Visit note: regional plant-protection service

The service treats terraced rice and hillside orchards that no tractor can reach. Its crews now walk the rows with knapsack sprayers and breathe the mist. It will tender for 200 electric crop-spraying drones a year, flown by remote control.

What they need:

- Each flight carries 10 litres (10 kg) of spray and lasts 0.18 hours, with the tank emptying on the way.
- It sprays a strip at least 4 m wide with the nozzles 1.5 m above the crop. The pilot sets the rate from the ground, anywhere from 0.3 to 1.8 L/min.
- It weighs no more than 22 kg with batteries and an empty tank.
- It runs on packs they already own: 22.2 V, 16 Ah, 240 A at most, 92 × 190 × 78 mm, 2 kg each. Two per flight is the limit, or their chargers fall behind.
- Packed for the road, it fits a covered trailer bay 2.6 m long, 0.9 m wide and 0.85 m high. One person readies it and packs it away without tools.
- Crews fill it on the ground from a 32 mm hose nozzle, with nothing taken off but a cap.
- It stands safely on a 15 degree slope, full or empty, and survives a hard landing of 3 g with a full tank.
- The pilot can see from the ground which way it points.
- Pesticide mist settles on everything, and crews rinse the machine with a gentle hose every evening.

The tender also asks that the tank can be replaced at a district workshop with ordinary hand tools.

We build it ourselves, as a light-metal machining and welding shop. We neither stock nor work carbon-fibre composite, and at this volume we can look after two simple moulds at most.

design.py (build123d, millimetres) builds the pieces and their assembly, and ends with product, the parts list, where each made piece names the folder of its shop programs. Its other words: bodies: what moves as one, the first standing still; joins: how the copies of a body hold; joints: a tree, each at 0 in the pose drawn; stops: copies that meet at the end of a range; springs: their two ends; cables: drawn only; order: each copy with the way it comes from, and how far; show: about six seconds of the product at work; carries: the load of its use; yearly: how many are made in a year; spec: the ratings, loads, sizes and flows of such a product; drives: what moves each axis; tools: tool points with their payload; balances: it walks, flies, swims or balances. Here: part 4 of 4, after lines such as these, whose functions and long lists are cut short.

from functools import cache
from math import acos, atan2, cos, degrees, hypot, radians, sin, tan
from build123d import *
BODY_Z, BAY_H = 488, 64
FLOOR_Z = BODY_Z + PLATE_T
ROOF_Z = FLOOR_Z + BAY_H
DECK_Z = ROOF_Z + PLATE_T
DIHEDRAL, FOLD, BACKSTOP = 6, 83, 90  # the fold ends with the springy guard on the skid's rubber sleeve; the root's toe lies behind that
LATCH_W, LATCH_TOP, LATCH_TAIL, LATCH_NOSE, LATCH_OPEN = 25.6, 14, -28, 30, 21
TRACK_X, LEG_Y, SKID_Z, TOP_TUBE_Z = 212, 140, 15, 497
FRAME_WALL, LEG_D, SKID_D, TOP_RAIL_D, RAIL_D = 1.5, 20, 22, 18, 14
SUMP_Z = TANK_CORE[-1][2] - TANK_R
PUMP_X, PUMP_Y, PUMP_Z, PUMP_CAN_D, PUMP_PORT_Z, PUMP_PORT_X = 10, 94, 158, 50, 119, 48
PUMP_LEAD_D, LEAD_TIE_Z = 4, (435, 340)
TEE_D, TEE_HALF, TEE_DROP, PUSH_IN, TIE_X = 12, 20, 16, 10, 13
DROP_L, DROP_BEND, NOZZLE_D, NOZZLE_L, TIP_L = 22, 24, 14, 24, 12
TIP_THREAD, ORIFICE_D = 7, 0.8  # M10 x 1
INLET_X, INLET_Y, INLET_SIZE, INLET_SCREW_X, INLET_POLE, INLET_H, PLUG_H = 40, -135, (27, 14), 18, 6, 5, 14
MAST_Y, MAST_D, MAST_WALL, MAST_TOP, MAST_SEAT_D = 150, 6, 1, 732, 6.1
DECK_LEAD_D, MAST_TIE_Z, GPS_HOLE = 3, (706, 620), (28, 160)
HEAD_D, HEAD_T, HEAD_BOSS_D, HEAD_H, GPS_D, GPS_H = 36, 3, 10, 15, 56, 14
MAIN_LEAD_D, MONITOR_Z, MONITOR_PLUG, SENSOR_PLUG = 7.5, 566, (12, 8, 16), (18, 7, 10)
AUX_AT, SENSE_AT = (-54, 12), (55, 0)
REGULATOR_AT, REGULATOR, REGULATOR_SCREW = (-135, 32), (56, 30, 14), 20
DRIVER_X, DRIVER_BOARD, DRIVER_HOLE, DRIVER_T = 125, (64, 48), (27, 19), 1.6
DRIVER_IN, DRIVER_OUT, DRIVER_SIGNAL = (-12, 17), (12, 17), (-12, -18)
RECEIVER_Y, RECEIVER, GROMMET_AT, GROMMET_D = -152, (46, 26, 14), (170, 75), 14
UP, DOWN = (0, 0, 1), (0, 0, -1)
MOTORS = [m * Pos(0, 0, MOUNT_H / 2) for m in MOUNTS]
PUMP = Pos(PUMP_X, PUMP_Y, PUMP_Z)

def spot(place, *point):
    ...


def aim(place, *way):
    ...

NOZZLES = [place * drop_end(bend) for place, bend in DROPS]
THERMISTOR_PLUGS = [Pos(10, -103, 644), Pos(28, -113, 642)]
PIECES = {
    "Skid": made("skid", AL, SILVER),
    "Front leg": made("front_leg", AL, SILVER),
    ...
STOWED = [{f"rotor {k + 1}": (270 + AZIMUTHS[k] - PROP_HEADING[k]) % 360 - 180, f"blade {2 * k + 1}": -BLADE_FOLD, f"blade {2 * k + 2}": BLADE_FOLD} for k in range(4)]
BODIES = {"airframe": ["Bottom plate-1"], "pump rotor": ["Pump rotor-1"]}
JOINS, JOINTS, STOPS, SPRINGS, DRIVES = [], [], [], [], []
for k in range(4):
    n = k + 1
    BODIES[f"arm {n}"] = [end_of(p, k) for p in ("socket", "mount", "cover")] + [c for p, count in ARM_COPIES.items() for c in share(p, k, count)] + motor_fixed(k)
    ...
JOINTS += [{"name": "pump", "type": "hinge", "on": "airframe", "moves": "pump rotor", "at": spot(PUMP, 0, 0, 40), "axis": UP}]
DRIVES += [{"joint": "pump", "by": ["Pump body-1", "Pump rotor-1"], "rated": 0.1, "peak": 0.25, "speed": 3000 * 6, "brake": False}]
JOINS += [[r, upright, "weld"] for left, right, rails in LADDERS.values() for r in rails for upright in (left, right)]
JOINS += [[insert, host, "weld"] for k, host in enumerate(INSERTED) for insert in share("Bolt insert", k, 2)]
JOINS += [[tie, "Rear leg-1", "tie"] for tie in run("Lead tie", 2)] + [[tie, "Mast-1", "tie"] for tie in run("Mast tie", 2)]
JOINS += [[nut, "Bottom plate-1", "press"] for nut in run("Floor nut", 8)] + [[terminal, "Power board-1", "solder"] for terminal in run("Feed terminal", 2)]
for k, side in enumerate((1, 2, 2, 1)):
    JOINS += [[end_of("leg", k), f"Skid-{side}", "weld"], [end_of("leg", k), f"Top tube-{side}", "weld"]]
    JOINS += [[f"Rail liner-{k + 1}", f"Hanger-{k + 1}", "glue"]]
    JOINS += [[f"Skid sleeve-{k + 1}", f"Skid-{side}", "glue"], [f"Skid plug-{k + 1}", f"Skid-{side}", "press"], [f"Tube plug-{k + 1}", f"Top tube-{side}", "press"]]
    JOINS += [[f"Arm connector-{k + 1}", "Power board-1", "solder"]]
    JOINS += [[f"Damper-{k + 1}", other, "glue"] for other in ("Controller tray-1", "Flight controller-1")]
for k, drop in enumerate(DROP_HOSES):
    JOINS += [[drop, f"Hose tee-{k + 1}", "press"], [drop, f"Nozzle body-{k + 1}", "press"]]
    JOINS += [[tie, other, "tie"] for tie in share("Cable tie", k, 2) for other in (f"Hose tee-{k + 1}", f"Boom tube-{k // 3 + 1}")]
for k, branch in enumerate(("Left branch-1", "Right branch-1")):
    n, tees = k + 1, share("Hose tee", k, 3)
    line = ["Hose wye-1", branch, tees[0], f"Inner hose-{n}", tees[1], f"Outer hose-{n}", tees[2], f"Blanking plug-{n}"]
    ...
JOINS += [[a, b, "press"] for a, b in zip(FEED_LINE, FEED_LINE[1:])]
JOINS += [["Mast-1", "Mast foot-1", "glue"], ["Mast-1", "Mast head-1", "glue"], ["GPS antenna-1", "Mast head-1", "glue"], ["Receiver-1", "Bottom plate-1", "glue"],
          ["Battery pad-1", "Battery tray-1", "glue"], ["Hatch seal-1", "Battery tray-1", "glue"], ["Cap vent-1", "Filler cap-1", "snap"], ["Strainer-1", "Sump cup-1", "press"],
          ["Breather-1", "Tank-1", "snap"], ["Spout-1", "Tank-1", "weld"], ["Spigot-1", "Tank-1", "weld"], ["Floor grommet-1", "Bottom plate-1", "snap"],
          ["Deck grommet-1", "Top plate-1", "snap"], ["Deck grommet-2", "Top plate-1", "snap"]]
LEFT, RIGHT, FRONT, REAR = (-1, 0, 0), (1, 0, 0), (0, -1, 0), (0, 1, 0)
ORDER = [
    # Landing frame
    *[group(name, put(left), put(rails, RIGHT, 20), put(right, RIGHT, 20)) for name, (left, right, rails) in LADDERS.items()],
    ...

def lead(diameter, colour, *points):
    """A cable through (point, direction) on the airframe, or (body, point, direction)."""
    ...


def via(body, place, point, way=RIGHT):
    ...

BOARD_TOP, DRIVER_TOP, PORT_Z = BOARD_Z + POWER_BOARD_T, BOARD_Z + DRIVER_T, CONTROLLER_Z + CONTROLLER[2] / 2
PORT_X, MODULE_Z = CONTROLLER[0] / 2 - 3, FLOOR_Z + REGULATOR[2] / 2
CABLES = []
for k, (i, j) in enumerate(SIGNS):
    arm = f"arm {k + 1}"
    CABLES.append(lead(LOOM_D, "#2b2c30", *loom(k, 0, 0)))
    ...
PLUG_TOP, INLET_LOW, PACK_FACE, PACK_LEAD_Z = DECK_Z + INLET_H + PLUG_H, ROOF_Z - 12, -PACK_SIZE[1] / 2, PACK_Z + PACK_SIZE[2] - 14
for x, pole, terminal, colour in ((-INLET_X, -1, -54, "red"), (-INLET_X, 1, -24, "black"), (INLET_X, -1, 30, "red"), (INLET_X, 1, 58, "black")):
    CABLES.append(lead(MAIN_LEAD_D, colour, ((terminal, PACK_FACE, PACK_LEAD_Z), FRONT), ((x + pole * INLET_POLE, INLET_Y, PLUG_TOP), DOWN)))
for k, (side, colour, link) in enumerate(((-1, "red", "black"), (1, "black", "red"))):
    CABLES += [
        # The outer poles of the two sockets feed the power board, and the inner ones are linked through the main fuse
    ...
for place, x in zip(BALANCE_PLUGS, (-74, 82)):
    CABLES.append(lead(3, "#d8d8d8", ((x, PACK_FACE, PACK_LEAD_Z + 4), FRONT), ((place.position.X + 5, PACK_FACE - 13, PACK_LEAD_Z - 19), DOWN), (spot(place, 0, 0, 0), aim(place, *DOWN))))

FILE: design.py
for place, side, x in zip(THERMISTOR_PLUGS, (-1, 1), (-8, 50)):
    CABLES += [
        lead(2, "black", ((x, PACK_FACE, PACK_LEAD_Z + 8), FRONT), via("airframe", place, (side * SENSOR_PLUG[0] / 2, 0, 0), (-side, 0, 0))),
        lead(2, "red", via("airframe", place, (-side * SENSOR_PLUG[0] / 2, 0, 0), (-side, 0, 0)), via("airframe", place, (-side * 15.5, -1, -11), (side * 0.3, -0.3, -1)), ((-2 * side, INLET_Y, MONITOR_Z + MONITOR_PLUG[2]), DOWN)),
    ]
REGULATOR_OUT, MAST_BACK = REGULATOR_AT[0] - REGULATOR[0] / 2 + 3, MAST_Y + (MAST_D + DECK_LEAD_D) / 2
CABLES += [
    # Thermistors, 5 V, bus voltage, receiver, GPS and the pump's pulse, all to the flight controller
    lead(DECK_LEAD_D, "red", ((0, INLET_Y, MONITOR_Z), DOWN), ((0, INLET_Y, ROOF_Z - 3), DOWN), ((0, INLET_Y + 18, 538), REAR), ((-6, -56, 553), (-0.4, 1, 0)), ((-42, -24, 553), (-0.6, 1, -0.2)), ((-PORT_X, -8, PORT_Z), RIGHT)),
    lead(2.5, "red", ((REGULATOR_OUT, -REGULATOR_AT[1], MODULE_Z), LEFT), ((-178, -REGULATOR_AT[1], 514), UP), ((-160, -26, 530), (1, 0.3, 0)), ((-60, 0, PORT_Z), RIGHT), ((-PORT_X, 0, PORT_Z), RIGHT)),
    lead(2, "yellow", ((*SENSE_AT, BOARD_TOP), UP), ((SENSE_AT[0] - 14, 0, PORT_Z), LEFT), ((PORT_X, 0, PORT_Z), LEFT)),
    *[lead(1.6, colour, ((3 - RECEIVER[0] / 2, RECEIVER_Y + 4, MODULE_Z + z), LEFT), ((-58, -112, 504 + z), (-0.3, 1, 0)), ((-78, -40, 524 + z), (0, 1, 0.4)),
           ((-56 - z, -4, PORT_Z + z), RIGHT), ((-PORT_X, -4, PORT_Z + z), RIGHT)) for z, colour in ((-2, "black"), (0, "red"), (2, "white"))],
    lead(DECK_LEAD_D, "black", ((0, MAST_Y + HEAD_D / 2 + 2, MAST_TOP + HEAD_T), DOWN), *[((0, MAST_BACK, z), DOWN) for z in MAST_TIE_Z], ((*GPS_HOLE, DECK_Z + 3), DOWN), ((*GPS_HOLE, ROOF_Z - 3), DOWN),
         ((18, 142, 538), (-0.5, -1, 0)), ((8, 60, 553), (0.3, -1, 0)), ((42, 24, 553), (0.6, -1, -0.2)), ((PORT_X, 8, PORT_Z), LEFT)),
    lead(2.5, "white", ((PORT_X, -4, PORT_Z), RIGHT), ((90, -12, 530), (1, -0.2, -0.1)), ((DRIVER_X + DRIVER_SIGNAL[0], DRIVER_SIGNAL[1], DRIVER_TOP), DOWN)),
    # 12 V to the pump driver, and on to the pump
    lead(3.5, "red", ((REGULATOR_OUT, REGULATOR_AT[1], MODULE_Z), LEFT), ((-180, 52, 503), REAR), ((-125, 108, 503), RIGHT), ((95, 108, 503), RIGHT), ((128, 72, 514), (0, -1, 0.3)),
         ((116, 34, 522), (-0.3, -1, 0)), ((DRIVER_X + DRIVER_IN[0], DRIVER_IN[1], DRIVER_TOP), DOWN)),
    lead(PUMP_LEAD_D, "black", ((DRIVER_X + DRIVER_OUT[0], DRIVER_OUT[1], DRIVER_TOP), UP), ((154, 46, 524), (0.5, 1, 0)), ((*GROMMET_AT, FLOOR_Z + 4), DOWN), ((*GROMMET_AT, BODY_Z - 3), DOWN),
         ((181, 92, 469), (0.8, 1, -0.1)), ((201, 118, 462), (0.8, 0.8, -0.7)), *[((TRACK_X, LEG_Y - (LEG_D + PUMP_LEAD_D) / 2, z), DOWN) for z in LEAD_TIE_Z],
         ((165, 124, 306), (-1, 0, -0.2)), ((92, 116, 292), (-1, 0, -0.6)),
         ((66, 106, 258), (-0.7, -0.5, -1)), ((PUMP_X + 28, PUMP_Y, PUMP_Z + 88), LEFT)),
]

SPIN = {**{f"rotor {k + 1}": 1 if k % 2 else -1 for k in range(4)}, "pump": 1}
PARKED = {joint: angle for stowed in STOWED for joint, angle in stowed.items()}
LATCHED, FOLDED = ([f"{joint} {k + 1}" for k in range(4)] for joint in ("latch", "fold"))

product = {
    "name": "Crop-spraying quadcopter, 10 litre",
    "yearly": 200,
    "pieces": PIECES,
    "bodies": BODIES,
    "joins": JOINS,
    "joints": JOINTS,
    "stops": STOPS,
    "springs": SPRINGS,
    "drives": DRIVES,
    "cables": CABLES,
    "order": ORDER,
    "balances": True,
    "tools": [{"on": "Tank-1", "at": [0, 0, 380], "payload_kg": 10}],
    "carries": [{"on": ["Tank-1"], "newtons": 100}],
    "show": [
        {"move": {**PARKED, **dict.fromkeys(LATCHED, LATCH_OPEN)}, "seconds": 0.7},
        {"move": dict.fromkeys(FOLDED, FOLD), "seconds": 1.1},
        {"move": dict.fromkeys(FOLDED, 0), "seconds": 1.1},
        {"move": dict.fromkeys([*PARKED, *LATCHED], 0), "seconds": 0.7},
        {"move": {joint: 2160 * way for joint, way in SPIN.items()}, "seconds": 3, "steady": True},
    ],
    "spec": {
        "grams": 19000,  # dry: the 15 kg aircraft and its two 2 kg packs
        "volts": 44.4,
        "watts": 3700,  # in loaded hover, and 2000 with the tank empty
        "run_hours": 0.18,  # a spraying flight, in which the tank empties
        "size": [2300, None, 750],
        "flows": [{"of": "water", "bar": 5, "in": spot(PUMP, PUMP_PORT_X - PUSH_IN - 2, 0, PUMP_PORT_Z), "out": spot(n, 0, 0, -NOZZLE_L - 3), "bore": ORIFICE_D} for n in NOZZLES[2::3]]
        + [{"of": "water", "bar": 0, "in": (0, 0, SUMP_Z + 40), "out": spot(PUMP, 0, 0, PUMP_PORT_Z), "bore": 7}],
        # Each rotor's full thrust
        "loads": [{"on": f"Motor stator-{k + 1}", "newtons": 135, "way": aim(MOTORS[k], *UP), "at": spot(MOTORS[k], 0, 0, 0)} for k in range(4)],
    },
}
